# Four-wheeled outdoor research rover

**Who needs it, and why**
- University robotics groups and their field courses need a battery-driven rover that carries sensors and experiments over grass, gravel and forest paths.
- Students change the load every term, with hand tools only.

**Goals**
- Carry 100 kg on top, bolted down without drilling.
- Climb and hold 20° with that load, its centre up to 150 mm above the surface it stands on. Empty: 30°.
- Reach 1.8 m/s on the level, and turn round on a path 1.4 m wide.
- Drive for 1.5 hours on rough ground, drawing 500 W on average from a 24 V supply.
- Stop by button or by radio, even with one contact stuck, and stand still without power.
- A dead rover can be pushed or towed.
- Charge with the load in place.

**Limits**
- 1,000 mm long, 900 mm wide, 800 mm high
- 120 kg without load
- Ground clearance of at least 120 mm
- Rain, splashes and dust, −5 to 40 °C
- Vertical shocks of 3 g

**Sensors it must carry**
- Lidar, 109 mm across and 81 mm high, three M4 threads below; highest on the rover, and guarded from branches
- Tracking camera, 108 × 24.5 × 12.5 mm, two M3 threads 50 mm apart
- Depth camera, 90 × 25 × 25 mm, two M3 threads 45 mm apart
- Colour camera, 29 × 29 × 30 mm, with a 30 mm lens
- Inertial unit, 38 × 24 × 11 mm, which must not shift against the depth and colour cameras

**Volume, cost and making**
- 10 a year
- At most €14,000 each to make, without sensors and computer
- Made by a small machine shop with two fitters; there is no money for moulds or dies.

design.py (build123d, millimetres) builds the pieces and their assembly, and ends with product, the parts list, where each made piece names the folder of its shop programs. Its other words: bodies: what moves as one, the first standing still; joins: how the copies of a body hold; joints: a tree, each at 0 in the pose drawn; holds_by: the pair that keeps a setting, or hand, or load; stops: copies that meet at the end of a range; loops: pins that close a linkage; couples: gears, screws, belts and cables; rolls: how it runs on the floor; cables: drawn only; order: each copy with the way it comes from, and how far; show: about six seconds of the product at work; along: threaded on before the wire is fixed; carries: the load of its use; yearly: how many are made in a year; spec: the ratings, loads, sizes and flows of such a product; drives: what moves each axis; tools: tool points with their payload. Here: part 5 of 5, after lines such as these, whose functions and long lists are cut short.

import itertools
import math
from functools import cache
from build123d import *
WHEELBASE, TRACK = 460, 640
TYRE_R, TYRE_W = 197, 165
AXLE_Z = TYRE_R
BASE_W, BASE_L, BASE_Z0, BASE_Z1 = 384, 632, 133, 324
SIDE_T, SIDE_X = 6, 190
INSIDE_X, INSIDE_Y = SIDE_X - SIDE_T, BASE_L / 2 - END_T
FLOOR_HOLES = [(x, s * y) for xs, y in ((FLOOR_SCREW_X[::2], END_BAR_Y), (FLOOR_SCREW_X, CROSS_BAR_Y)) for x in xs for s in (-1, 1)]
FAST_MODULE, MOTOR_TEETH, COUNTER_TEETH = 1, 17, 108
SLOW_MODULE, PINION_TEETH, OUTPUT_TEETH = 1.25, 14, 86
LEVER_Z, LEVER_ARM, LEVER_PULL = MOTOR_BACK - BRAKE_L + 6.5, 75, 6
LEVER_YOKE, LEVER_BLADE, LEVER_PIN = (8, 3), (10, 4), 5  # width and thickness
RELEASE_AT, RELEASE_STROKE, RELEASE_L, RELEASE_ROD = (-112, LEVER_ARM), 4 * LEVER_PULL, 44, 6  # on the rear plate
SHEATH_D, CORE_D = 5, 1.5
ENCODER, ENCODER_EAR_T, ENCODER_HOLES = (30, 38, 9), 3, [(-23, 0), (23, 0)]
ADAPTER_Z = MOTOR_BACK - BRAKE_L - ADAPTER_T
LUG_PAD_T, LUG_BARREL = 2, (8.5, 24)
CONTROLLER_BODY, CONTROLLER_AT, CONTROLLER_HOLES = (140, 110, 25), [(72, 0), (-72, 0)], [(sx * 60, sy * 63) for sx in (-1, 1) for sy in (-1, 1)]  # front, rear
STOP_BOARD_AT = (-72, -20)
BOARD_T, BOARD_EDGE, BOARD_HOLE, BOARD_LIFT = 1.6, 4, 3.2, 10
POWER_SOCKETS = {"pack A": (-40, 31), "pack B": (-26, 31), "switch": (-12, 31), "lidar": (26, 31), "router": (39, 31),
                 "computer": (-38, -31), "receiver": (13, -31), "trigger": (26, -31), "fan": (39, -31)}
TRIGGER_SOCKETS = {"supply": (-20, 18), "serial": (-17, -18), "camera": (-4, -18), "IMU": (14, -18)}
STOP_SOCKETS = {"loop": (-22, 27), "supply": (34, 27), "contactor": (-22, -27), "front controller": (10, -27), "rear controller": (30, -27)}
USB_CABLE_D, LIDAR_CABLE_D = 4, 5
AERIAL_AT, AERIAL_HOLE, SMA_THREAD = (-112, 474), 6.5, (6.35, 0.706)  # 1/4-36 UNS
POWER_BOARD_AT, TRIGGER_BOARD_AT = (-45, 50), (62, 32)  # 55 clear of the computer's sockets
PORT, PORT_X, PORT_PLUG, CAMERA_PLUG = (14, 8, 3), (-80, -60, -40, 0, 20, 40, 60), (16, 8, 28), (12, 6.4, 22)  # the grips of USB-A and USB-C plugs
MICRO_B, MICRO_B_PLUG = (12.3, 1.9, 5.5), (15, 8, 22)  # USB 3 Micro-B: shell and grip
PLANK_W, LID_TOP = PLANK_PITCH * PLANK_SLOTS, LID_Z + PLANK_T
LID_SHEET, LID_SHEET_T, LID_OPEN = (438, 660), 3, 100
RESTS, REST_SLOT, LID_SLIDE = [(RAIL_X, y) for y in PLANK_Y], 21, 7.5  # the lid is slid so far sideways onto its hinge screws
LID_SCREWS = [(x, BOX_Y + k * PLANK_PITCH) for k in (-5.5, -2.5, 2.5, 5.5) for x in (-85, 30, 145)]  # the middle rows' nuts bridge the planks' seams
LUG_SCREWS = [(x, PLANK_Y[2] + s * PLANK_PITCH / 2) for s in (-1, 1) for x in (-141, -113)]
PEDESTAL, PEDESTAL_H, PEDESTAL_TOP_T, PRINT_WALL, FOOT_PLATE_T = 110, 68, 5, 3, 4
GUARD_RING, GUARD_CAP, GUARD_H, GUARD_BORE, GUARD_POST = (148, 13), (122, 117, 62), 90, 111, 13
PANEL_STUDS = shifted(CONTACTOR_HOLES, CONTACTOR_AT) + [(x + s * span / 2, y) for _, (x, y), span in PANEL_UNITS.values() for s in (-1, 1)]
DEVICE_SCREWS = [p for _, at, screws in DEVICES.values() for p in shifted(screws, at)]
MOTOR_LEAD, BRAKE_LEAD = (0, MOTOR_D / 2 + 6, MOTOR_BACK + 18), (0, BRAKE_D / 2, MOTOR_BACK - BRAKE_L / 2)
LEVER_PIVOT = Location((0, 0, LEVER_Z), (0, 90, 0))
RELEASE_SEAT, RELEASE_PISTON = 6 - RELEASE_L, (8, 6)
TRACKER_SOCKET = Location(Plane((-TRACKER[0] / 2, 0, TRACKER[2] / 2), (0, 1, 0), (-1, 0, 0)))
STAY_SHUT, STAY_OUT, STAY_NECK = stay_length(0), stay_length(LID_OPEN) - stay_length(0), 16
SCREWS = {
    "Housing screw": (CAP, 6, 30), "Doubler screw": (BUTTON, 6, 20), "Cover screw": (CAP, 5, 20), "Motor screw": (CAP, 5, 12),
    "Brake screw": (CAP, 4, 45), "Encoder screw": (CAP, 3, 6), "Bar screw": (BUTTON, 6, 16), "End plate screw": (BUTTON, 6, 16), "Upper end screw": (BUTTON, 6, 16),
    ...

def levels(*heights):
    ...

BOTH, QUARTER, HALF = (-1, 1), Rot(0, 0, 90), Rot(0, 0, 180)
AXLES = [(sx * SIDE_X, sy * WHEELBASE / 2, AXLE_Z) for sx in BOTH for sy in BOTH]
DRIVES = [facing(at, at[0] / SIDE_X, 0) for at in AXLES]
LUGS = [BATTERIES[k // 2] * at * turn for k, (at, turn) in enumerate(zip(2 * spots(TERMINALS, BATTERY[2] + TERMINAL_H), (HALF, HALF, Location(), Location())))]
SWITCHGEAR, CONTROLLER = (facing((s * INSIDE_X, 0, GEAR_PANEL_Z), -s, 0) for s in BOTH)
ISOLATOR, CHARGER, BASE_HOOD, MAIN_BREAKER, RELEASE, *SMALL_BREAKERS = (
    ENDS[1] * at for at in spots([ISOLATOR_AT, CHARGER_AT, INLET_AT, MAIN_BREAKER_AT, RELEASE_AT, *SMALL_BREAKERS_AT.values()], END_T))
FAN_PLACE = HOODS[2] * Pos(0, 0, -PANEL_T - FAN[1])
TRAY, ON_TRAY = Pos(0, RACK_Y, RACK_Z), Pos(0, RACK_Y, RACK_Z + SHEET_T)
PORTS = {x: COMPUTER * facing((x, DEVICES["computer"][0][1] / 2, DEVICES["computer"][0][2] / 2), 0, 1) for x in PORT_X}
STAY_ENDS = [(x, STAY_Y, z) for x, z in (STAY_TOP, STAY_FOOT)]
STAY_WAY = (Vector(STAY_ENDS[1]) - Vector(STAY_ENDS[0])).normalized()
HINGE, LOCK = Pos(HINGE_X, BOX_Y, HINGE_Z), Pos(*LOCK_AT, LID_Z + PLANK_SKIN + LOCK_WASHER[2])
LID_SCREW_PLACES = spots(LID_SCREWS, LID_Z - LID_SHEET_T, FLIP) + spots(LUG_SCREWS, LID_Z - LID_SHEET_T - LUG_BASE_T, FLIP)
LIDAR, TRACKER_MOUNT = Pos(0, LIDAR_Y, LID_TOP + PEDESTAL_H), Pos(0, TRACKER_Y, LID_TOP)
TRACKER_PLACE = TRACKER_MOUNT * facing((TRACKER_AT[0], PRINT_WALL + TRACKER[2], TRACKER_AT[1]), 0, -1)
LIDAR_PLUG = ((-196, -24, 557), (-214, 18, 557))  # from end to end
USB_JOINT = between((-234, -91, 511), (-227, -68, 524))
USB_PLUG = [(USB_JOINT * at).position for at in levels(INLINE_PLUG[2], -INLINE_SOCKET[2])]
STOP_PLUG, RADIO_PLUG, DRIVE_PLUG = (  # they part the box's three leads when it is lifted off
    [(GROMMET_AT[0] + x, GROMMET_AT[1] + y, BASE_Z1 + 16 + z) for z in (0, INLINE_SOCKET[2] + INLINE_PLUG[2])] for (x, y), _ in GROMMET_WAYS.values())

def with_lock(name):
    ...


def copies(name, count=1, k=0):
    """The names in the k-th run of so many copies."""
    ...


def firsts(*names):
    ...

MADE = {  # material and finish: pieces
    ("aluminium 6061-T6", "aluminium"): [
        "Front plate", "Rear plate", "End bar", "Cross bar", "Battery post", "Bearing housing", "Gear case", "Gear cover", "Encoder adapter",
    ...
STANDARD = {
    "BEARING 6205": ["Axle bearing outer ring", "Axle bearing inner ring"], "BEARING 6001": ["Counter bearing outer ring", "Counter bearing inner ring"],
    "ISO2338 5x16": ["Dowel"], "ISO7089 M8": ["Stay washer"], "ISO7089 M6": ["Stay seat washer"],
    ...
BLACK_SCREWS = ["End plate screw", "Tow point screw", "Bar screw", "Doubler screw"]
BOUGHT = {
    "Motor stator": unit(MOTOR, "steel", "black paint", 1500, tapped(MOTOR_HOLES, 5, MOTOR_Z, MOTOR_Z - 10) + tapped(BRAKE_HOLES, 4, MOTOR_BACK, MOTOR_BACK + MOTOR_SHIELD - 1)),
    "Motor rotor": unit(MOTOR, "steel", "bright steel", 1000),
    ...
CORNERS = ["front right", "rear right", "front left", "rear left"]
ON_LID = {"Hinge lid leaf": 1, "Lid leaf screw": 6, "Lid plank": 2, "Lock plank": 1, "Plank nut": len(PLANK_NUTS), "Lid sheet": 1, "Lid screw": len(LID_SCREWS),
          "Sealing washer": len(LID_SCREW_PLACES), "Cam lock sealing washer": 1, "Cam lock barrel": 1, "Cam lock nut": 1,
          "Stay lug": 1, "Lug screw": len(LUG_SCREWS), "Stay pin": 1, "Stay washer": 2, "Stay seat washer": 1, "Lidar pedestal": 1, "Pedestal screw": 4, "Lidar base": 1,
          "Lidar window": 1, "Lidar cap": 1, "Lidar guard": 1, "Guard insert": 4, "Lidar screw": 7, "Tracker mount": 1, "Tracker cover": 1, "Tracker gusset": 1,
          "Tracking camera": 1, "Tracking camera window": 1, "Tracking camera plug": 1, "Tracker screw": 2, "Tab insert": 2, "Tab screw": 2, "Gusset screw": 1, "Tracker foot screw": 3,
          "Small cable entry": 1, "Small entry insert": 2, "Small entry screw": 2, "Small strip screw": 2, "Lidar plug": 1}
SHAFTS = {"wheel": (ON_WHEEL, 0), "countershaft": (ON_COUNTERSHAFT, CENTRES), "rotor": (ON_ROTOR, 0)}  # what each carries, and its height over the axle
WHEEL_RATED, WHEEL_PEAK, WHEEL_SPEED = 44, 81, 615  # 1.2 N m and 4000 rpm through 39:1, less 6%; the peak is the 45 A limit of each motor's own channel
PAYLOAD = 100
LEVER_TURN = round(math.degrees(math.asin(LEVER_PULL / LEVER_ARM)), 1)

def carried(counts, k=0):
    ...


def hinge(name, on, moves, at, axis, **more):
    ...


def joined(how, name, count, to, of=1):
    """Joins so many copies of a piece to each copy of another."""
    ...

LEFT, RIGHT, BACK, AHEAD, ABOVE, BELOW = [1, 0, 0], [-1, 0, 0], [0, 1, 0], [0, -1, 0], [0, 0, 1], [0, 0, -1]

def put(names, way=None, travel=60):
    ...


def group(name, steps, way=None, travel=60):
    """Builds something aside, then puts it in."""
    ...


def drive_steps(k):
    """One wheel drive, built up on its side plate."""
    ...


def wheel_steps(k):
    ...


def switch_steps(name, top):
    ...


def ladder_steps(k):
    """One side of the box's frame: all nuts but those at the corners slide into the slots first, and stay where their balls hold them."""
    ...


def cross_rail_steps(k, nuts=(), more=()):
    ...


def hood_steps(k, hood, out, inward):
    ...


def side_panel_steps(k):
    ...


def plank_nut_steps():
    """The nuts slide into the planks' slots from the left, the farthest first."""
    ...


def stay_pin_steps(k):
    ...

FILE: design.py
SWITCHGEAR_STEPS = [put("Switchgear panel-1"), put(copies("Stop board standoff", 4) + copies("Switchgear stud", len(PANEL_STUDS)), RIGHT),
                    put(firsts("Contactor", "Return diode", "Precharge resistor", "Stop board"), LEFT),
                    put(copies("Switchgear nut", len(PANEL_STUDS)) + copies("Stop board screw", 4), LEFT)]
REAR_PLATE_STEPS = [put("Rear plate-1"), *hood_steps(3, put("Side hood-3", BACK), BACK, AHEAD), put("Isolator body-1", AHEAD), put("Isolator nut-1", BACK), put("Isolator knob-1", BACK),
                    put(firsts("Charge socket body", "Charge socket cap"), BACK), put(copies("Charge socket screw", 2), BACK),
                    put("Main breaker-1", BACK), put(copies("Breaker screw", 2), BACK), put(copies("Breaker nut", 2), AHEAD),
                    put(firsts("Stop circuit breaker", "Charge breaker"), AHEAD), put(copies("Breaker boot", 2), BACK),
                    put("Brake release bush-1", AHEAD), put("Brake release nut-1", BACK),
                    put("Brake release handle-1", BACK)]  # its rod comes in the bush, and only its grip is screwed on from outside
BASE_STEPS = [
    put("Side plate-1"), *drive_steps(0), *drive_steps(1), *group("switchgear", SWITCHGEAR_STEPS, LEFT), put(copies("Controller screw", 8), LEFT),
    put(copies("End bar", 4) + copies("Cross bar", 4), LEFT, 200), put(copies("Bar screw", 8), RIGHT),
    *group("left side", [put("Side plate-2"), *drive_steps(2), *drive_steps(3), put(copies("Motor controller", 2), RIGHT), put(copies("Controller screw", 8, 1), RIGHT)], LEFT, 200),
    put(copies("Bar screw", 8, 1), LEFT), put("Floor-1", BELOW), put(copies("Floor screw", len(FLOOR_HOLES)), BELOW),
    put("Front plate-1", AHEAD), put(copies("End plate screw", 4) + copies("Upper end screw", 4) + copies("Tow point screw"), AHEAD),
    *group("rear plate", REAR_PLATE_STEPS, BACK), put(copies("End plate screw", 4, 1) + copies("Upper end screw", 4, 1) + copies("Tow point screw", 1, 1), BACK),
    {"put": ["Floor seal-1"], "in_place": "poured"},
    put("Battery tray-1", ABOVE, 200), put(copies("Battery post", 4), ABOVE, 200), put(copies("Post screw", 4), BELOW), put("Battery mat-1", ABOVE, 200), put("Battery nest-1", ABOVE, 200),
    *[step for k in (1, 2) for step in (put(f"Battery-{k}", ABOVE, 200), *group(f"clamp {k}", [put(f"Battery clamp-{k}"), put(f"Clamp pad-{k}", BELOW)], ABOVE))],
    put(copies("Clamp screw", 4), ABOVE), *[put(copies(name, 4), ABOVE) for name in ("Battery lug", "Terminal washer", "Terminal screw", "Terminal cover")],
    *group("deck", [put("Deck-1"), put("Deck gasket-1", BELOW), put("Grommet-1", ABOVE)], ABOVE), put(copies("Deck screw", 4), ABOVE)]
SENSOR_STEPS = [put("Sensor bracket-1"), {"put": ["Colour camera-1"], "path": [[0, 0, 1], [0, 60, 0]]}, put(copies("Colour camera screw", 2), BELOW),
                put(firsts("Depth camera", "Depth camera window"), AHEAD), put(copies("Depth camera screw", 2), BACK), put("Depth camera plug-1", LEFT, 20)]
FRAME_STEPS = [
    *group("right ladder", ladder_steps(0), ABOVE), *group("left ladder", ladder_steps(1), ABOVE),
    *cross_rail_steps(0, copies("Bracket nut", 2), [*group("cameras", SENSOR_STEPS, ABOVE), put(copies("Bracket screw", 2), ABOVE), put("IMU-1", BACK), put(copies("IMU screw", 2), BACK)]),
    *cross_rail_steps(1), *cross_rail_steps(2, copies("Stay plate nut", 2)), *cross_rail_steps(3),
    # The corner nuts cover the key holes of the cross rails' screws, and go in when these are tight
    put(copies("Rail nut", 12)[::3], AHEAD), put(copies("Rail nut", 12)[2::3], BACK),
    *group("box floor", [put("Box floor-1"), put(copies("Tray standoff", 6) + copies("Cradle stud", 4), BELOW)], ABOVE, 220),
    put(copies("Box floor screw", 3), LEFT, 30), put(copies("Box floor screw", 3, 1), RIGHT, 30), put(copies("Box bolt", 4), ABOVE, 220),
    put("Stay plate-1", AHEAD, 30), put(copies("Stay plate screw", 2), AHEAD, 30)]
TRAY_STEPS = [put("Equipment tray-1"), put(copies("Board standoff", 8), BELOW),
              put(firsts("Computer", "Router", "Lidar interface", "Radio receiver", "Power board", "Trigger board"), ABOVE),
              put(copies("Device screw", len(DEVICE_SCREWS)), BELOW), put(copies("Board screw", 8), ABOVE), put(copies("Computer plug", len(PORTS)), BACK, 15)]
FRONT_STEPS = [
    put("Front panel-1"), put(copies("Corner seal", 2), BACK), put("Filter pad-3", AHEAD), *group("front hood", [put("Front hood-1"), put(copies("Fan insert", 4), BACK)], AHEAD),
    put(copies("Hood screw", 4, 2), AHEAD), put(copies("Hood nut", 4, 2), BACK), put(firsts("Fan frame", "Fan rotor"), BACK), put("Fan guard-1", BACK), put(copies("Fan screw", 4), BACK),
    *group("pod", [put("Camera pod-1"), put(copies("Pod insert", 4) + firsts("Camera seal", "Lens seal"), BACK)], AHEAD), put(copies("Pod screw", 4), BACK)]
REAR_STEPS = [put("Rear panel-1"), put(copies("Corner seal", 2, 1), AHEAD),
              *switch_steps("Emergency stop", "head"), *switch_steps("Reset button", "cap"), *switch_steps("Box switch", "knob"),
              put(firsts("Pack charge socket body", "Pack charge socket cap"), BACK), put("Pack charge socket nut-1", AHEAD)]
LIDAR_STEPS = [put("Lidar pedestal-1"), put(firsts("Lidar base", "Lidar window", "Lidar cap", "Lidar rotor"), ABOVE),
               *group("guard", [put("Lidar guard-1"), put(copies("Guard insert", 4), BELOW)], ABOVE, 100), put(copies("Lidar screw", 7), BELOW, 80)]
TRACKER_STEPS = [put("Tracker mount-1"), put(copies("Tab insert", 2), AHEAD), put(firsts("Tracking camera", "Tracking camera window"), AHEAD),
                 put(copies("Tracker screw", 2), BACK), put("Tracking camera plug-1", RIGHT, 20),
                 *group("tracker cover", [put("Tracker cover-1"), put(copies("Small entry insert", 2), ABOVE)], AHEAD),
                 put("Small cable entry-1", ABOVE), put(copies("Small entry screw", 2), ABOVE), put(copies("Small strip screw", 2), AHEAD)]
LID_STEPS = [
    put("Lid plank-1"), put("Lid plank-2", ABOVE), put("Lock plank-1", ABOVE), *plank_nut_steps(), put("Lid sheet-1", BELOW),
    put("Stay lug-1", BELOW),  # bedded in silicone, which closes its four holes in the sheet
    put(copies("Sealing washer", len(LID_SCREW_PLACES)), BELOW), put(copies("Lid screw", len(LID_SCREWS)) + copies("Lug screw", len(LUG_SCREWS)), BELOW),
    put("Cam lock sealing washer-1", ABOVE), put("Cam lock barrel-1", ABOVE), put("Cam lock nut-1", BELOW),
    put("Cam lock plug-1", BELOW),  # the plug comes in its barrel, and only its cam is screwed on from below
    put(firsts("Hinge frame leaf", "Hinge lid leaf"), BELOW), put(copies("Lid leaf screw", 6), BELOW),
    put(firsts("Gas spring tube", "Gas spring rod", "Gas spring locking sleeve"), BELOW), *stay_pin_steps(0),
    *group("lidar", LIDAR_STEPS, ABOVE), put(copies("Pedestal screw", 4), ABOVE, 30), *group("tracker", TRACKER_STEPS, ABOVE), put("Tracker gusset-1", ABOVE),
    put(copies("Tracker foot screw", 3) + firsts("Gusset screw"), ABOVE), put(copies("Tab screw", 2), AHEAD)]
ORDER = [
    *BASE_STEPS, *FRAME_STEPS, *group("tray", TRAY_STEPS, ABOVE, 200), put(copies("Tray screw", 6), ABOVE, 200),
    put(copies("Pack cradle", 2), ABOVE, 220), put(copies("Cradle nut", 4), ABOVE, 30), put(copies("Lithium pack", 2), ABOVE, 200),
    {"put": copies("Pack strap", 2), "in_place": "wound"}, put(firsts("Stop loop plug", "Radio plug", "Drive socket"), ABOVE, 200), put("Drive plug-1", ABOVE),
    put("Lid gasket-1", ABOVE), put(copies("Lid rest", 3), ABOVE), put(copies("Rest screw", 3), ABOVE),
    {"group": "lid", "steps": LID_STEPS}, {"put": ["@lid"], "path": [[-LID_SLIDE, 0, 0], [0, 0, 170]]}, put(copies("Frame leaf screw", 6), ABOVE),
    *stay_pin_steps(1), *side_panel_steps(0), *side_panel_steps(1),
    *group("front panel", FRONT_STEPS, AHEAD), put(copies("Corner screw", 4) + copies("End panel screw", 2), AHEAD),
    *group("rear panel", REAR_STEPS, BACK), put(copies("Corner screw", 4, 1) + copies("End panel screw", 2, 1), BACK),
    put("Lidar plug-1", ABOVE), *group("USB joint", [put("USB socket-1"), put("USB plug-1", USB_JOINT.z_axis.direction, 20)], RIGHT),
    *[step for k in range(4) for step in wheel_steps(k)]]


# ---- Cables
def headings(points):
    return [(Vector(b) - Vector(a)).normalized() for a, b in zip([points[0], *points], [*points[1:], points[-1]])]


def strung(d, finish, bodies, points):
    return [{"d": d, "finish": finish, "through": [[body, list(Vector(p)), list(way)] for body, p, way in zip(bodies, points, headings(points))]}]


def lead(d, colour, *points, on_lid=0):
    """A cable through points, of which the last so many ride on the lid."""
    return strung(d, f"{colour} plastic", ["frame"] * (len(points) - on_lid) + ["lid"] * on_lid, points)


def bowden(d, finish, stations):
    """A core or a sheath, through pairs of a body and a point."""
    return strung(d, finish, *zip(*stations))


def pair(d, *points):
    """A red and a black wire side by side."""
    side, sides = Vector(1, 0.3, 0.1), []
    for way in headings(points):
        side = (side - way * way.dot(side)).normalized()
        sides.append(side * (d / 2 + 0.2))
    return [wire for s, colour in zip(BOTH, ("red", "black")) for wire in lead(d, colour, *[Vector(p) + off * s for p, off in zip(points, sides)])]


def socket_of(board, sockets):
    """For a socket's name, the points by which a cable leaves it."""
    return lambda name: [(board * Pos(*sockets[name], BOARD_LIFT + BOARD_T + z)).position for z in (0, 16)]


power = socket_of(TRAY * Pos(POWER_BOARD_AT), POWER_SOCKETS)
trigger = socket_of(TRAY * Pos(TRIGGER_BOARD_AT), TRIGGER_SOCKETS)
stop = socket_of(SWITCHGEAR * Pos(STOP_BOARD_AT), STOP_SOCKETS)
CONTROLLER_X = INSIDE_X - CONTROLLER_BODY[2]  # the face with their terminals


def lug(k):
    """The points by which a cable leaves a battery's lug."""
    return [(LUGS[k] * Pos(LUG_BARREL[1] + out, 0, LUG_BARREL[0] / 2 - 0.5)).position for out in (0, 8)]


def under(plug):
    """The points by which a cable runs from a plug in the box down through the grommet."""
    return [plug[0], *[(*plug[0][:2], z) for z in (BASE_Z1, BASE_Z1 - 14)]]


def port(x):
    """The points by which a cable leaves one of the computer's plugs."""
    return [(PORTS[x] * Pos(0, up, PORT_PLUG[2] + out)).position for out, up in ((0, 0), (6, 0), (22, 17), (14, 41))]


def motor_cables(sx, sy):
    """Motor, brake and encoder of one wheel, to their own channel of the front or rear controller."""
    along = lambda *points: [(x, sy * y, z) for x, y, z in points]
    motor, brake, encoder = (sx * (SIDE_X + z) for z in (MOTOR_LEAD[2], BRAKE_LEAD[2], ADAPTER_Z - ENCODER[2] / 2))
    to_controller = lambda y, z: [(112, y + 30, z), (142, y + 3, z), (CONTROLLER_X - 7, y, z), (CONTROLLER_X, y, z)]
    return (pair(5, *along((motor, 230, 253), (motor, 230, 258), (motor + 14, 210, 278 - 3 * sx), *to_controller(122, 271 - 6 * sx)))
            + lead(4, "black", *along((brake, 230, 235), (brake, 230, 243), (brake + 10, 208, 259), *to_controller(114, 250 - 3 * sx)))
            + lead(4, "grey", *along((encoder, 230, 220), (encoder, 230, 230), (encoder + 6, 204, 248), *to_controller(110, 236 - 3 * sx))))


def eye(corner):
    """A brake lever's body, and the point where the release cable meets its outer face."""
    return f"{corner} lever", (DRIVES[CORNERS.index(corner)] * Pos(0, LEVER_ARM, LEVER_Z + LEVER_BLADE[1] / 2)).position


# The release cable's two sheaths push on three of the levers, and the nipple at the end of its core pulls the fourth
SHEATH_Z, SHEATH_BEND = AXLE_Z + LEVER_ARM, [(-44, 230, 0), (-70, 230, 1), (-104, 212, 6), (-120, 170, 14), (-135, 66, 22)]
FIRST_SHEATH = [*[("frame", (x, y, SHEATH_Z)) for x, y in ((112, 272), (112, 264), (101, 240), (70, 230), (44, 230))], eye("rear left")]
SECOND_SHEATH = [eye("rear right"), *[("frame", (x, s * y, SHEATH_Z + z)) for s in (1, -1) for x, y, z in SHEATH_BEND[::s]], eye("front right")]

# Rails
#   24 V, 100 A rated and 180 A for ten seconds: two 12 V 35 Ah batteries in series, thermal 120 A breaker, isolator, contactor, two controllers; 25 mm2.
#     All three breakers are reset from outside, on the rear plate; the lead from the battery to the main one has a second sleeve.
#     Across the contactor, 470 ohm keep the controllers' capacitors charged, and a diode leads the motors' braking current back to the batteries.
#     Each motor (25 A rated) has a channel of its own, front pair and rear pair, which limits it to 45 A and by its heating; 6 mm2.
#     The same channel gives its encoder 5 V by a shielded cable, and switches its brake. The controllers talk by CAN.
#   24 V, 3 A: the stop board, fed after the isolator through a 5 A breaker at the take-off. It feeds the controllers' logic, which stays on.
#     One contact of the emergency stop, with one relay of the radio receiver, cuts the plus of its two force-guided relays (6 A), of the contactor's coil and of the
#     controllers' enable inputs; the other contact, with the receiver's other relay, cuts their minus. The self-hold, the contactor and the four brakes (15 W each) are each fed through
#     a contact of both relays in series. Springs close the brakes after a stop, at rest and whenever the power fails.
#     The green button sets the relays with one pulse from a capacitor, which charges through the break contacts of both relays and empties through
#     the contactor's: no stuck button, welded relay or welded contactor lets the drives start. The computer stays on.
#     A brake that is released by hand opens its own coil's circuit, and its controller then refuses to drive.
#   24 V, 10 A: the charge socket, through a 15 A breaker beside the main one.
#   25.2 V, 2 x 4 A: the socket on the box's rear panel, two poles to the charge lead of each lithium pack's protection circuit.
#   22.2 V, 4 A: two lithium packs through the power board's diodes, fuse and the box switch, to the computer.
#     Packs, switch, computer, 12 V and 5 V each have a kind of plug of their own.
#   12 V, 1.7 A, from the power board: lidar (through its interface box), router and fan.
#   5 V, 0.3 A, from the power board: radio receiver and trigger board, which gives the IMU 3.3 V and times the colour camera.
#   5 V by USB from the computer: depth, colour and tracking cameras.
CABLES = [
    *lead(9, "red", *lug(0), (136, -80, 302), (136, 80, 302), *lug(3)[::-1]),  # battery to battery
    *lead(9, "red", *lug(2), (4, 117, 308), (40, 150, 299), (46, 200, 301), (36, 245, 298), (27, 269, 274), (26, 271, 262)),  # battery to main breaker
    *lead(9, "red", (23, 269, 239), (-13, 268, 262)),  # main breaker to isolator
    *lead(9, "red", (-43, 268, 264), (-56, 268, 264), (-92, 254, 260), (-108, 222, 256), (-110, 180, 244), (-134, 140, 226), (-148, 112, 220), (-148, 103, 220)),  # isolator to contactor
    *lead(9, "red", (-148, 103, 200), (-148, 116, 200), (-112, 152, 190), (92, 152, 190), (136, 128, 190), (152, 124, 190), (CONTROLLER_X, 124, 190)),  # contactor to rear controller
    *lead(9, "black", *lug(1), (-12, -132, 302), (14, -141, 268), (56, -141, 218), (104, -141, 204), (138, -127, 204), (152, -124, 204), (CONTROLLER_X, -124, 204)),  # battery to front controller
    *[cable for colour, z in (("red", 190), ("black", 204)) for cable in lead(  # rear to front controller
        9, colour, (CONTROLLER_X, 30, z), (155, 30, z), (125, 0, z), (155, -30, z), (CONTROLLER_X, -30, z))],
    *lead(3, "grey", (CONTROLLER_X, 14, 262), (152, 14, 262), (138, 0, 262), (152, -14, 262), (CONTROLLER_X, -14, 262)),  # CAN
    *[cable for sx in BOTH for sy in BOTH for cable in motor_cables(sx, sy)],
    *pair(5, (-169, 12, 224), (-156, 12, 224), (-130, 36, 220), (-119, 72, 212), (-133, 90, 210), (-137, 90, 210)),  # diode to contactor
    *pair(2, (-169, 12, 190), (-160, 12, 190), (-134, 40, 192), (-124, 68, 196), (-132, 80, 196), (-137, 80, 196)),  # resistor to contactor
    *lead(5, "red", (29, 273, 237), (48, 273, 241), (66, 274, 252), (71, 274, 259)),  # main breaker to the 15 A breaker
    *lead(4, "red", (89, 274, 259), (89, 274, 250), (93, 280, 231), (96, 290, 224), (96, 294, 224)),  # and on to the charge socket
    *lead(4, "black", (104, 294, 224), (105, 289, 225), (112, 272, 238), (119, 240, 253), (120, 200, 246), (121, 166, 218), (138, 131, 204), (152, 124, 204), (CONTROLLER_X, 124, 204)),  # charge socket to minus
    *lead(5, "red", (-39, 269, 260), (-38, 270, 242), (-37, 275, 224)),  # isolator to the 5 A breaker
    *lead(2.5, "red", *[p + (0, 2.5, 0) for p in stop("supply")], (-142, -20, 246), (-136, 100, 258), (-121, 170, 258), (-119, 236, 254), (-92, 268, 246), (-44, 262, 246), (-25, 266, 238), (-19, 275, 224)),
    *lead(2.5, "black", *[p - (0, 2, 0) for p in stop("supply")], (-138, -54, 254), (-120, -88, 278), (-108, -107, 295), (-94, -110.5, 299), (-83, -110.5, 299)),
    *lead(4, "grey", *stop("contactor"), (-140, -76, 196), (-146, 0, 206), (-156, 36, 210), (-156, 47, 210)),  # coil and auxiliary contact
    *[cable for s, name in zip(BOTH, ("front controller", "rear controller")) for cable in lead(  # logic supply, enable and the brakes' feed
        5, "grey", *stop(name), (-130, -45 + 12 * s, 204), (-124, s * 22, 272), (-98, s * 20, 304), (98, s * 20, 304), (120, s * 26, 284), (130, s * 40, 254), (152, s * 50, 244), (CONTROLLER_X, s * 50, 244))],
    *lead(6, "yellow", *stop("loop"), (-128, -80, 239), (-117, -40, 241), (-117, 105, 246), (-80, 160, 268), (-28, 181, 284), *under(STOP_PLUG)[::-1]),  # stop loop
    *lead(6, "yellow", STOP_PLUG[1], (-10, 190, 414), (8, 226, 446), (56, 240, 448), (96, 262, 441), (100, 289, 440)),
    *lead(4, "yellow", (100, 286, 450), (97, 270, 454), (74, 258, 454), (52, 270, 446), (50, 286, 440)),  # stop button to reset button
    *lead(3, "yellow", (120, 289, 440), (122, 255, 438), (134, 120, 410), (122, 30, 376), (110, 16, 353), (100, 15, 350)),  # stop button to the radio's two relays, four cores
    *lead(3, "grey", (86, 15, 358), (86, 17, 378), (60, 90, 404), (14, 168, 420), (9, 185, 402), RADIO_PLUG[1]),  # radio to controllers
    *lead(3, "grey", *under(RADIO_PLUG), (24, 176, 292), (70, 150, 264), (116, 134, 226), (144, 84, 222), (153, 80, 222), (CONTROLLER_X, 80, 222)),
    *lead(4, "grey", *port(20)[:3], (16, -40, 410), (4, 150, 436), (1, 196, 420), (0, 200, 400), DRIVE_PLUG[1]),  # computer to controllers
    *lead(4, "grey", *under(DRIVE_PLUG), (3, 190, 292), (8, 166, 274), (36, 150, 246), (72, 146, 224), (112, 136, 216), (138, 76, 218), (152, 68, 218), (CONTROLLER_X, 68, 218)),
    *pair(3, *power("pack A"), (-92, 40, 392), (-122, 160, 384), (-124, 195, 380)),
    *pair(3, *power("pack B"), (-50, 40, 398), (50, 150, 392), (64, 180, 381), (64, 195, 380)),
    *pair(3, (46, 312, 390), (43, 296, 390), (20, 262, 386), (0, 238, 382), (-20, 230, 380), (-29, 230, 380)),  # the packs' charge leads
    *pair(3, (54, 312, 390), (55, 296, 390), (62, 270, 383), (63, 255, 382)),
    *pair(3, *power("switch"), (-48, 50, 408), (-10, 240, 438), (-5, 286, 440)),
    *pair(3, *power("computer"), (-82, -62, 378), (-80, -76, 367), *port(-80)[1::-1]),
    *pair(2, *power("lidar"), (-8, 40, 380), (-6, 108, 372), (-22, 122, 360), (-35, 110, 357), (-35, 100, 357)),
    *pair(2, *power("router"), (0, 40, 374), (6, 108, 366), (22, 122, 357), (35, 110, 355), (35, 99, 355)),
    *pair(2, *power("fan"), (-22, -74, 396), (-70, -230, 402), (-76, -280, 416), (-83, -297, 420), (-96, -300, 420)),
    *pair(2, *power("receiver"), (-16, -36, 382), (34, 8, 358), (56, 15, 350)),
    *pair(2, *power("trigger"), (0, -44, 380), (30, -26, 378), *trigger("supply")[::-1]),
    *lead(3, "grey", *trigger("serial"), (52, -66, 380), (60, -76, 367), *port(60)[1::-1]),  # a USB lead with a serial converter in its plug
    *lead(3, "grey", *trigger("IMU"), (72, -78, 398), (16, -240, 414), (12, -290, 418)),
    *lead(3, "grey", *trigger("camera"), (52, -80, 402), (-26, -220, 424), (-36, -250, 426), (-36, -265, 426)),
    *lead(4, "black", *port(-40), (-44, -200, 410), (-45, -265, 412)),  # colour camera
    *lead(4, "black", *port(40), (58, -200, 440), (66, -280, 453), (64, -300, 453), (52, -312, 453), (49, -312, 453)),  # depth camera
    *lead(5, "grey", *port(0)[:3], (6, -30, 412), (44, 104, 400), (55, 130, 374), (55, 110, 355), (55, 99, 355)),  # computer to router
    *lead(5, "grey", (75, 99, 355), (74, 116, 355), (46, 146, 357), (-28, 146, 358), (-54, 118, 357), (-55, 100, 357)),  # router to lidar interface
    *[cable for s in BOTH for cable in lead(2, "black", (55 + s * 30, 45, 368), (55 + s * 30, 42, 384), (s * 140, -90, 462), (s * 180, *AERIAL_AT), (s * 199, *AERIAL_AT))],
    *lead(LIDAR_CABLE_D, "black", (-75, 100, 357), (-77, 114, 358), (-108, 134, 380), (-140, 90, 420), (-146, -130, 460), (-180, -172, 465), (-206, -172, 465), (-230, -172, 465), (-238, -172, 465),
          (-264, -144, 469), (-264, -70, 482), (-248, 14, 512), (-236, 46, 540), (-219, 30, 556), LIDAR_PLUG[1], on_lid=3),
    *lead(LIDAR_CABLE_D, "black", LIDAR_PLUG[0], (-191, -35, 557), (-165, -48, 555), (-112, -10, 556), (-90, 24, 580), (-86, 29.5, 610), (-68, 29.5, 626), (-60.5, 29.5, 626), on_lid=8),  # lidar
    *lead(USB_CABLE_D, "black", *port(-60), (-120, -150, 460), (-176, -172, 485), (-206, -172, 485), (-230, -172, 485), (-235, -172, 485), (-251, -154, 486), (-245, -127, 491), USB_PLUG[1]),
    *lead(USB_CABLE_D, "#2f6fb5", USB_PLUG[0], (-224, -58, 530), (-206, -52, 556),
          (-168, -76, 555), (-110, -78, 542), (-80, -78, 541), (180, -78, 541), (200, -78, 541), (222, -90, 541), (222, -109, 541), (200, -121, 541), (180, -121, 541), (-180, -121, 542), (-200, -121, 542), (-222, -135, 543), (-222, -193, 543),
          (-200, -207, 542), (-180, -207, 542), (180, -207, 541), (200, -207, 541), (222, -219, 541), (222, -238, 541), (200, -250, 541), (160, -250, 547), (54, -247, 606), (22, -262, 624), (-8, -281, 630),
          (-21, -290, 616), (-21, -290, 612), (-21, -290, 592), (-21, -290, 588), (-27, -285, 573), (-44, -277, 566), (-64, -279, 567), (-73, -291, 570),
          *[(TRACKER_PLACE * TRACKER_SOCKET * at).position for at in levels(MICRO_B_PLUG[2] + 6, MICRO_B_PLUG[2])], on_lid=35),  # tracking camera; its spare length lies in the lid's slots
    *bowden(CORE_D, "stainless steel", [("release handle", (RELEASE * Pos(0, 0, RELEASE_SEAT)).position), *FIRST_SHEATH, *SECOND_SHEATH, eye("front left")]),
    *bowden(SHEATH_D, "black plastic", FIRST_SHEATH), *bowden(SHEATH_D, "black plastic", SECOND_SHEATH)]

product = {
    "name": "Four-wheeled skid-steer research rover",
    "yearly": 10,
    "pieces": {
        **{name: {"folder": name.lower().replace(" ", "_"), "material": material, "finish": finish} for (material, finish), names in MADE.items() for name in names},
        **{with_lock(name): {"bought": f"{kind} M{d}x{length}", "finish": "blackened steel" if name in BLACK_SCREWS else "stainless steel"} for name, (kind, d, length) in SCREWS.items()},
        **{with_lock(name): {"bought": bought} for bought, names in STANDARD.items() for name in names},
        **{with_lock(name): bought for name, bought in BOUGHT.items()}},
    "bodies": {
        "frame": ["Side plate-1"],
        **{f"{corner} {shaft}": carried(counts, k) for k, corner in enumerate(CORNERS) for shaft, (counts, _) in SHAFTS.items()},
        "lid": carried(ON_LID), "lidar head": ["Lidar rotor-1"], "lock": ["Cam lock plug-1"], "fan": ["Fan rotor-1"],
        **{f"{corner} lever": copies("Brake lever", 1, k) for k, corner in enumerate(CORNERS)}, "release handle": ["Brake release handle-1"],
        "stay tube": ["Gas spring tube-1"], "stay rod": firsts("Gas spring rod", "Gas spring locking sleeve")},
    "joins": [
        *joined("press", "Axle bearing inner ring", 2, "Axle", 4), *joined("press", "Counter gear", 1, "Countershaft", 4), *joined("press", "Dowel", 2, "Gear case", 4),
        *joined("press", "Pinion pin", 1, "Motor pinion", 4), *joined("press", "Pinion pin", 1, "Motor rotor", 4),  # drawn as its hole has closed it
        # The countershaft's journals are j5, and the outer rings slide into H7 seats in case and cover
        *joined("press", "Counter bearing inner ring", 2, "Countershaft", 4),
        # Seals, plugs and terminal covers grip by their rubber's oversize, and a code wheel by its own set screw
        *joined("press", "Shaft seal", 1, "Bearing housing", 4), *joined("press", "Terminal cover", 2, "Battery", 2), *joined("press", "Code wheel", 1, "Motor rotor", 4),
        *[[plug, f"Long rail-{2 * k + 2}", "press"] for k in range(2) for plug in copies("Key hole plug", 2, k)],
        # The contact springs in their sockets grip the plugs
        *joined("press", "Computer plug", len(PORTS), "Computer"), *joined("press", "Depth camera plug", 1, "Depth camera"),
        *joined("press", "Tracking camera plug", 1, "Tracking camera"), *joined("press", "USB plug", 1, "USB socket"), *joined("press", "Drive plug", 1, "Drive socket"),
        # Standoffs and studs are self-clinching: the sheet flows into their undercut
        *joined("press", "Stop board standoff", 4, "Switchgear panel"), *joined("press", "Switchgear stud", len(PANEL_STUDS), "Switchgear panel"),
        *joined("press", "Board standoff", 8, "Equipment tray"),
        *joined("press", "Tray standoff", 6, "Box floor"), *joined("press", "Cradle stud", 4, "Box floor"),
        # The brass inserts are knurled, and are melted in with a hot tip
        *joined("press", "Fan insert", 4, "Front hood"), *joined("press", "Pod insert", 4, "Camera pod"), *joined("press", "Guard insert", 4, "Lidar guard"),
        *joined("press", "Tab insert", 2, "Tracker mount"), *joined("press", "Small entry insert", 2, "Tracker cover"),
        *joined("snap", "Bore circlip", 1, "Bearing housing", 4), *joined("snap", "Shaft circlip", 1, "Axle", 4), *joined("snap", "Grommet", 1, "Deck"),
        *joined("tie", "Pack strap", 1, "Lithium pack", 2),  # pulled tight round pack and cradle, and closed on its own hooks
        *joined("glue", "Clamp pad", 1, "Battery clamp", 2), *joined("glue", "Battery mat", 1, "Battery tray"), *joined("glue", "Battery nest", 1, "Battery mat"),
        *joined("glue", "Camera seal", 1, "Camera pod"), *joined("glue", "Lens seal", 1, "Camera pod"), *joined("glue", "Deck gasket", 1, "Deck"),

        # The base is a tight tub: a bead of sealant runs round the floor; the end plates and the rear plate's fittings are bedded in the same sealant
        *[["Floor seal-1", plate, "glue"] for plate in (*firsts("Floor", "Front plate", "Rear plate"), *copies("Side plate", 2))],
        *[[end, side, "glue"] for end in firsts("Front plate", "Rear plate") for side in copies("Side plate", 2)],
        *[[fitting, "Rear plate-1", "glue"] for fitting in firsts("Isolator body", "Charge socket body", "Main breaker", "Brake release bush")],
        *[[seal, panel, "glue"] for k, panel in enumerate(firsts("Front panel", "Rear panel")) for seal in copies("Corner seal", 2, k)],
        # Under the gasket, the grooves at the rails' rounded corners are filled with silicone
        *[["Lid gasket-1", f"{rail}-{k}", "glue"] for rail in ("Long rail", "Cross rail") for k in (2, 4)]],
    "joints": [
        *[hinge(f"{corner} {shaft}", "frame", f"{corner} {shaft}", (x, y, z + rise), LEFT) for corner, (x, y, z) in zip(CORNERS, AXLES) for shaft, (_, rise) in SHAFTS.items()],
        # With the handle out, the dead rover is pushed or towed by hand; an eye bolt takes the place of a tow point's screw
        {"name": "brake release", "type": "slide", "on": "frame", "moves": "release handle", "at": list(RELEASE.position), "axis": BACK, "range": [0, RELEASE_STROKE],
         "holds_by": firsts("Brake release bush", "Brake release handle")},
        *[hinge(f"{corner} lever", "frame", f"{corner} lever", (drive * LEVER_PIVOT).position, BACK if x < 0 else AHEAD, range=[0, LEVER_TURN])
          for corner, drive, (x, _, _) in zip(CORNERS, DRIVES, AXLES)],
        # The lid is a locked service hatch, opened only with the payload off. From 20 degrees up the gas spring lifts it; fully open, its sleeve locks it
        hinge("lid", "frame", "lid", HINGE.position, AHEAD, range=[0, LID_OPEN], after={"lock": 90}, holds_by=["Gas spring tube-1", "Gas spring rod-1"]),
        hinge("lock", "lid", "lock", LOCK.position, BELOW, range=[0, 90]),  # the cam swings forward, away from the rear cross rail
        hinge("lidar", "lid", "lidar head", LIDAR.position, ABOVE),
        hinge("fan", "frame", "fan", FAN_PLACE.position, AHEAD),
        hinge("stay swing", "lid", "stay tube", STAY_ENDS[0], AHEAD),
        {"name": "stay", "type": "slide", "on": "stay tube", "moves": "stay rod", "at": list(STAY_ENDS[1]), "axis": list(STAY_WAY), "range": [0, round(STAY_OUT, 2)]}],
    "loops": [{"between": ["stay rod", "frame"], "at": list(STAY_ENDS[1]), "axis": AHEAD}],
    "stops": [{"joint": "lid", "at": 0, "between": ["Lock plank-1", "Lid rest-3"]}, {"joint": "lid", "at": LID_OPEN, "between": ["Gas spring rod-1", "Gas spring tube-1"]},
              *[{"joint": "brake release", "at": at, "between": firsts("Brake release handle", "Brake release bush")} for at in (0, RELEASE_STROKE)]],
    "couples": [
        *[couple for k, corner in enumerate(CORNERS) for couple in (
            {"follows": f"{corner} countershaft", "drive": f"{corner} wheel", "ratio": -OUTPUT_TEETH / PINION_TEETH, "between": [f"Countershaft-{k + 1}", f"Output gear-{k + 1}"]},
            {"follows": f"{corner} rotor", "drive": f"{corner} countershaft", "ratio": -COUNTER_TEETH / MOTOR_TEETH, "between": [f"Motor pinion-{k + 1}", f"Counter gear-{k + 1}"]})],
        *[{"follows": f"{corner} lever", "drive": "brake release", "ratio": LEVER_TURN / RELEASE_STROKE, "cable": True} for corner in CORNERS]],
    "drives": [
        *[{"joint": f"{corner} wheel", "by": [f"Motor stator-{k + 1}", f"Motor rotor-{k + 1}"], "rated": WHEEL_RATED, "peak": WHEEL_PEAK, "speed": WHEEL_SPEED, "brake": True}
          for k, corner in enumerate(CORNERS)],
        # The makers of lidar and fan give speeds only: these torques are estimates
        {"joint": "lidar", "by": ["Lidar base-1", "Lidar rotor-1"], "rated": 0.02, "peak": 0.06, "speed": 7200},
        {"joint": "fan", "by": ["Fan frame-1", "Fan rotor-1"], "rated": 0.003, "peak": 0.008, "speed": 18000}],
    "rolls": {"along": AHEAD, "wheels": [[f"{corner} wheel", f"Tyre-{k + 1}"] for k, corner in enumerate(CORNERS)]},
    # The payload is bolted to the lid's slots, and stands on the frame's rails through the hinge and the three rests.
    # Lines painted across the middle plank, at y = -70 and y = 60, show between which its centre must lie
    "tools": [{"on": "Lid plank-2", "at": [0, -70, LID_TOP], "payload_kg": PAYLOAD}],
    "carries": [{"on": ["Lid plank-1", "Lid plank-2", "Lock plank-1"], "newtons": round(9.81 * PAYLOAD)}],
    "order": ORDER,
    "cables": CABLES,
    "show": [
        {"move": {"roll": 900, "lidar": 1080, "fan": 1440}, "seconds": 2},
        {"move": {"roll": 0, "lidar": 2160, "fan": 2880}, "seconds": 2},
        {"move": {"lock": 90}, "seconds": 0.4}, {"move": {"lid": LID_OPEN}, "seconds": 1.2}, {"move": {"lid": 0}, "seconds": 1}, {"move": {"lock": 0}, "seconds": 0.4}],
    "spec": {"size": [TRACK + TYRE_W, WHEELBASE + 2 * TYRE_R, LID_TOP + PEDESTAL_H + GUARD_H],
             "grams": 95000,
             "volts": 24, "watts": 500, "run_hours": 1.5}}
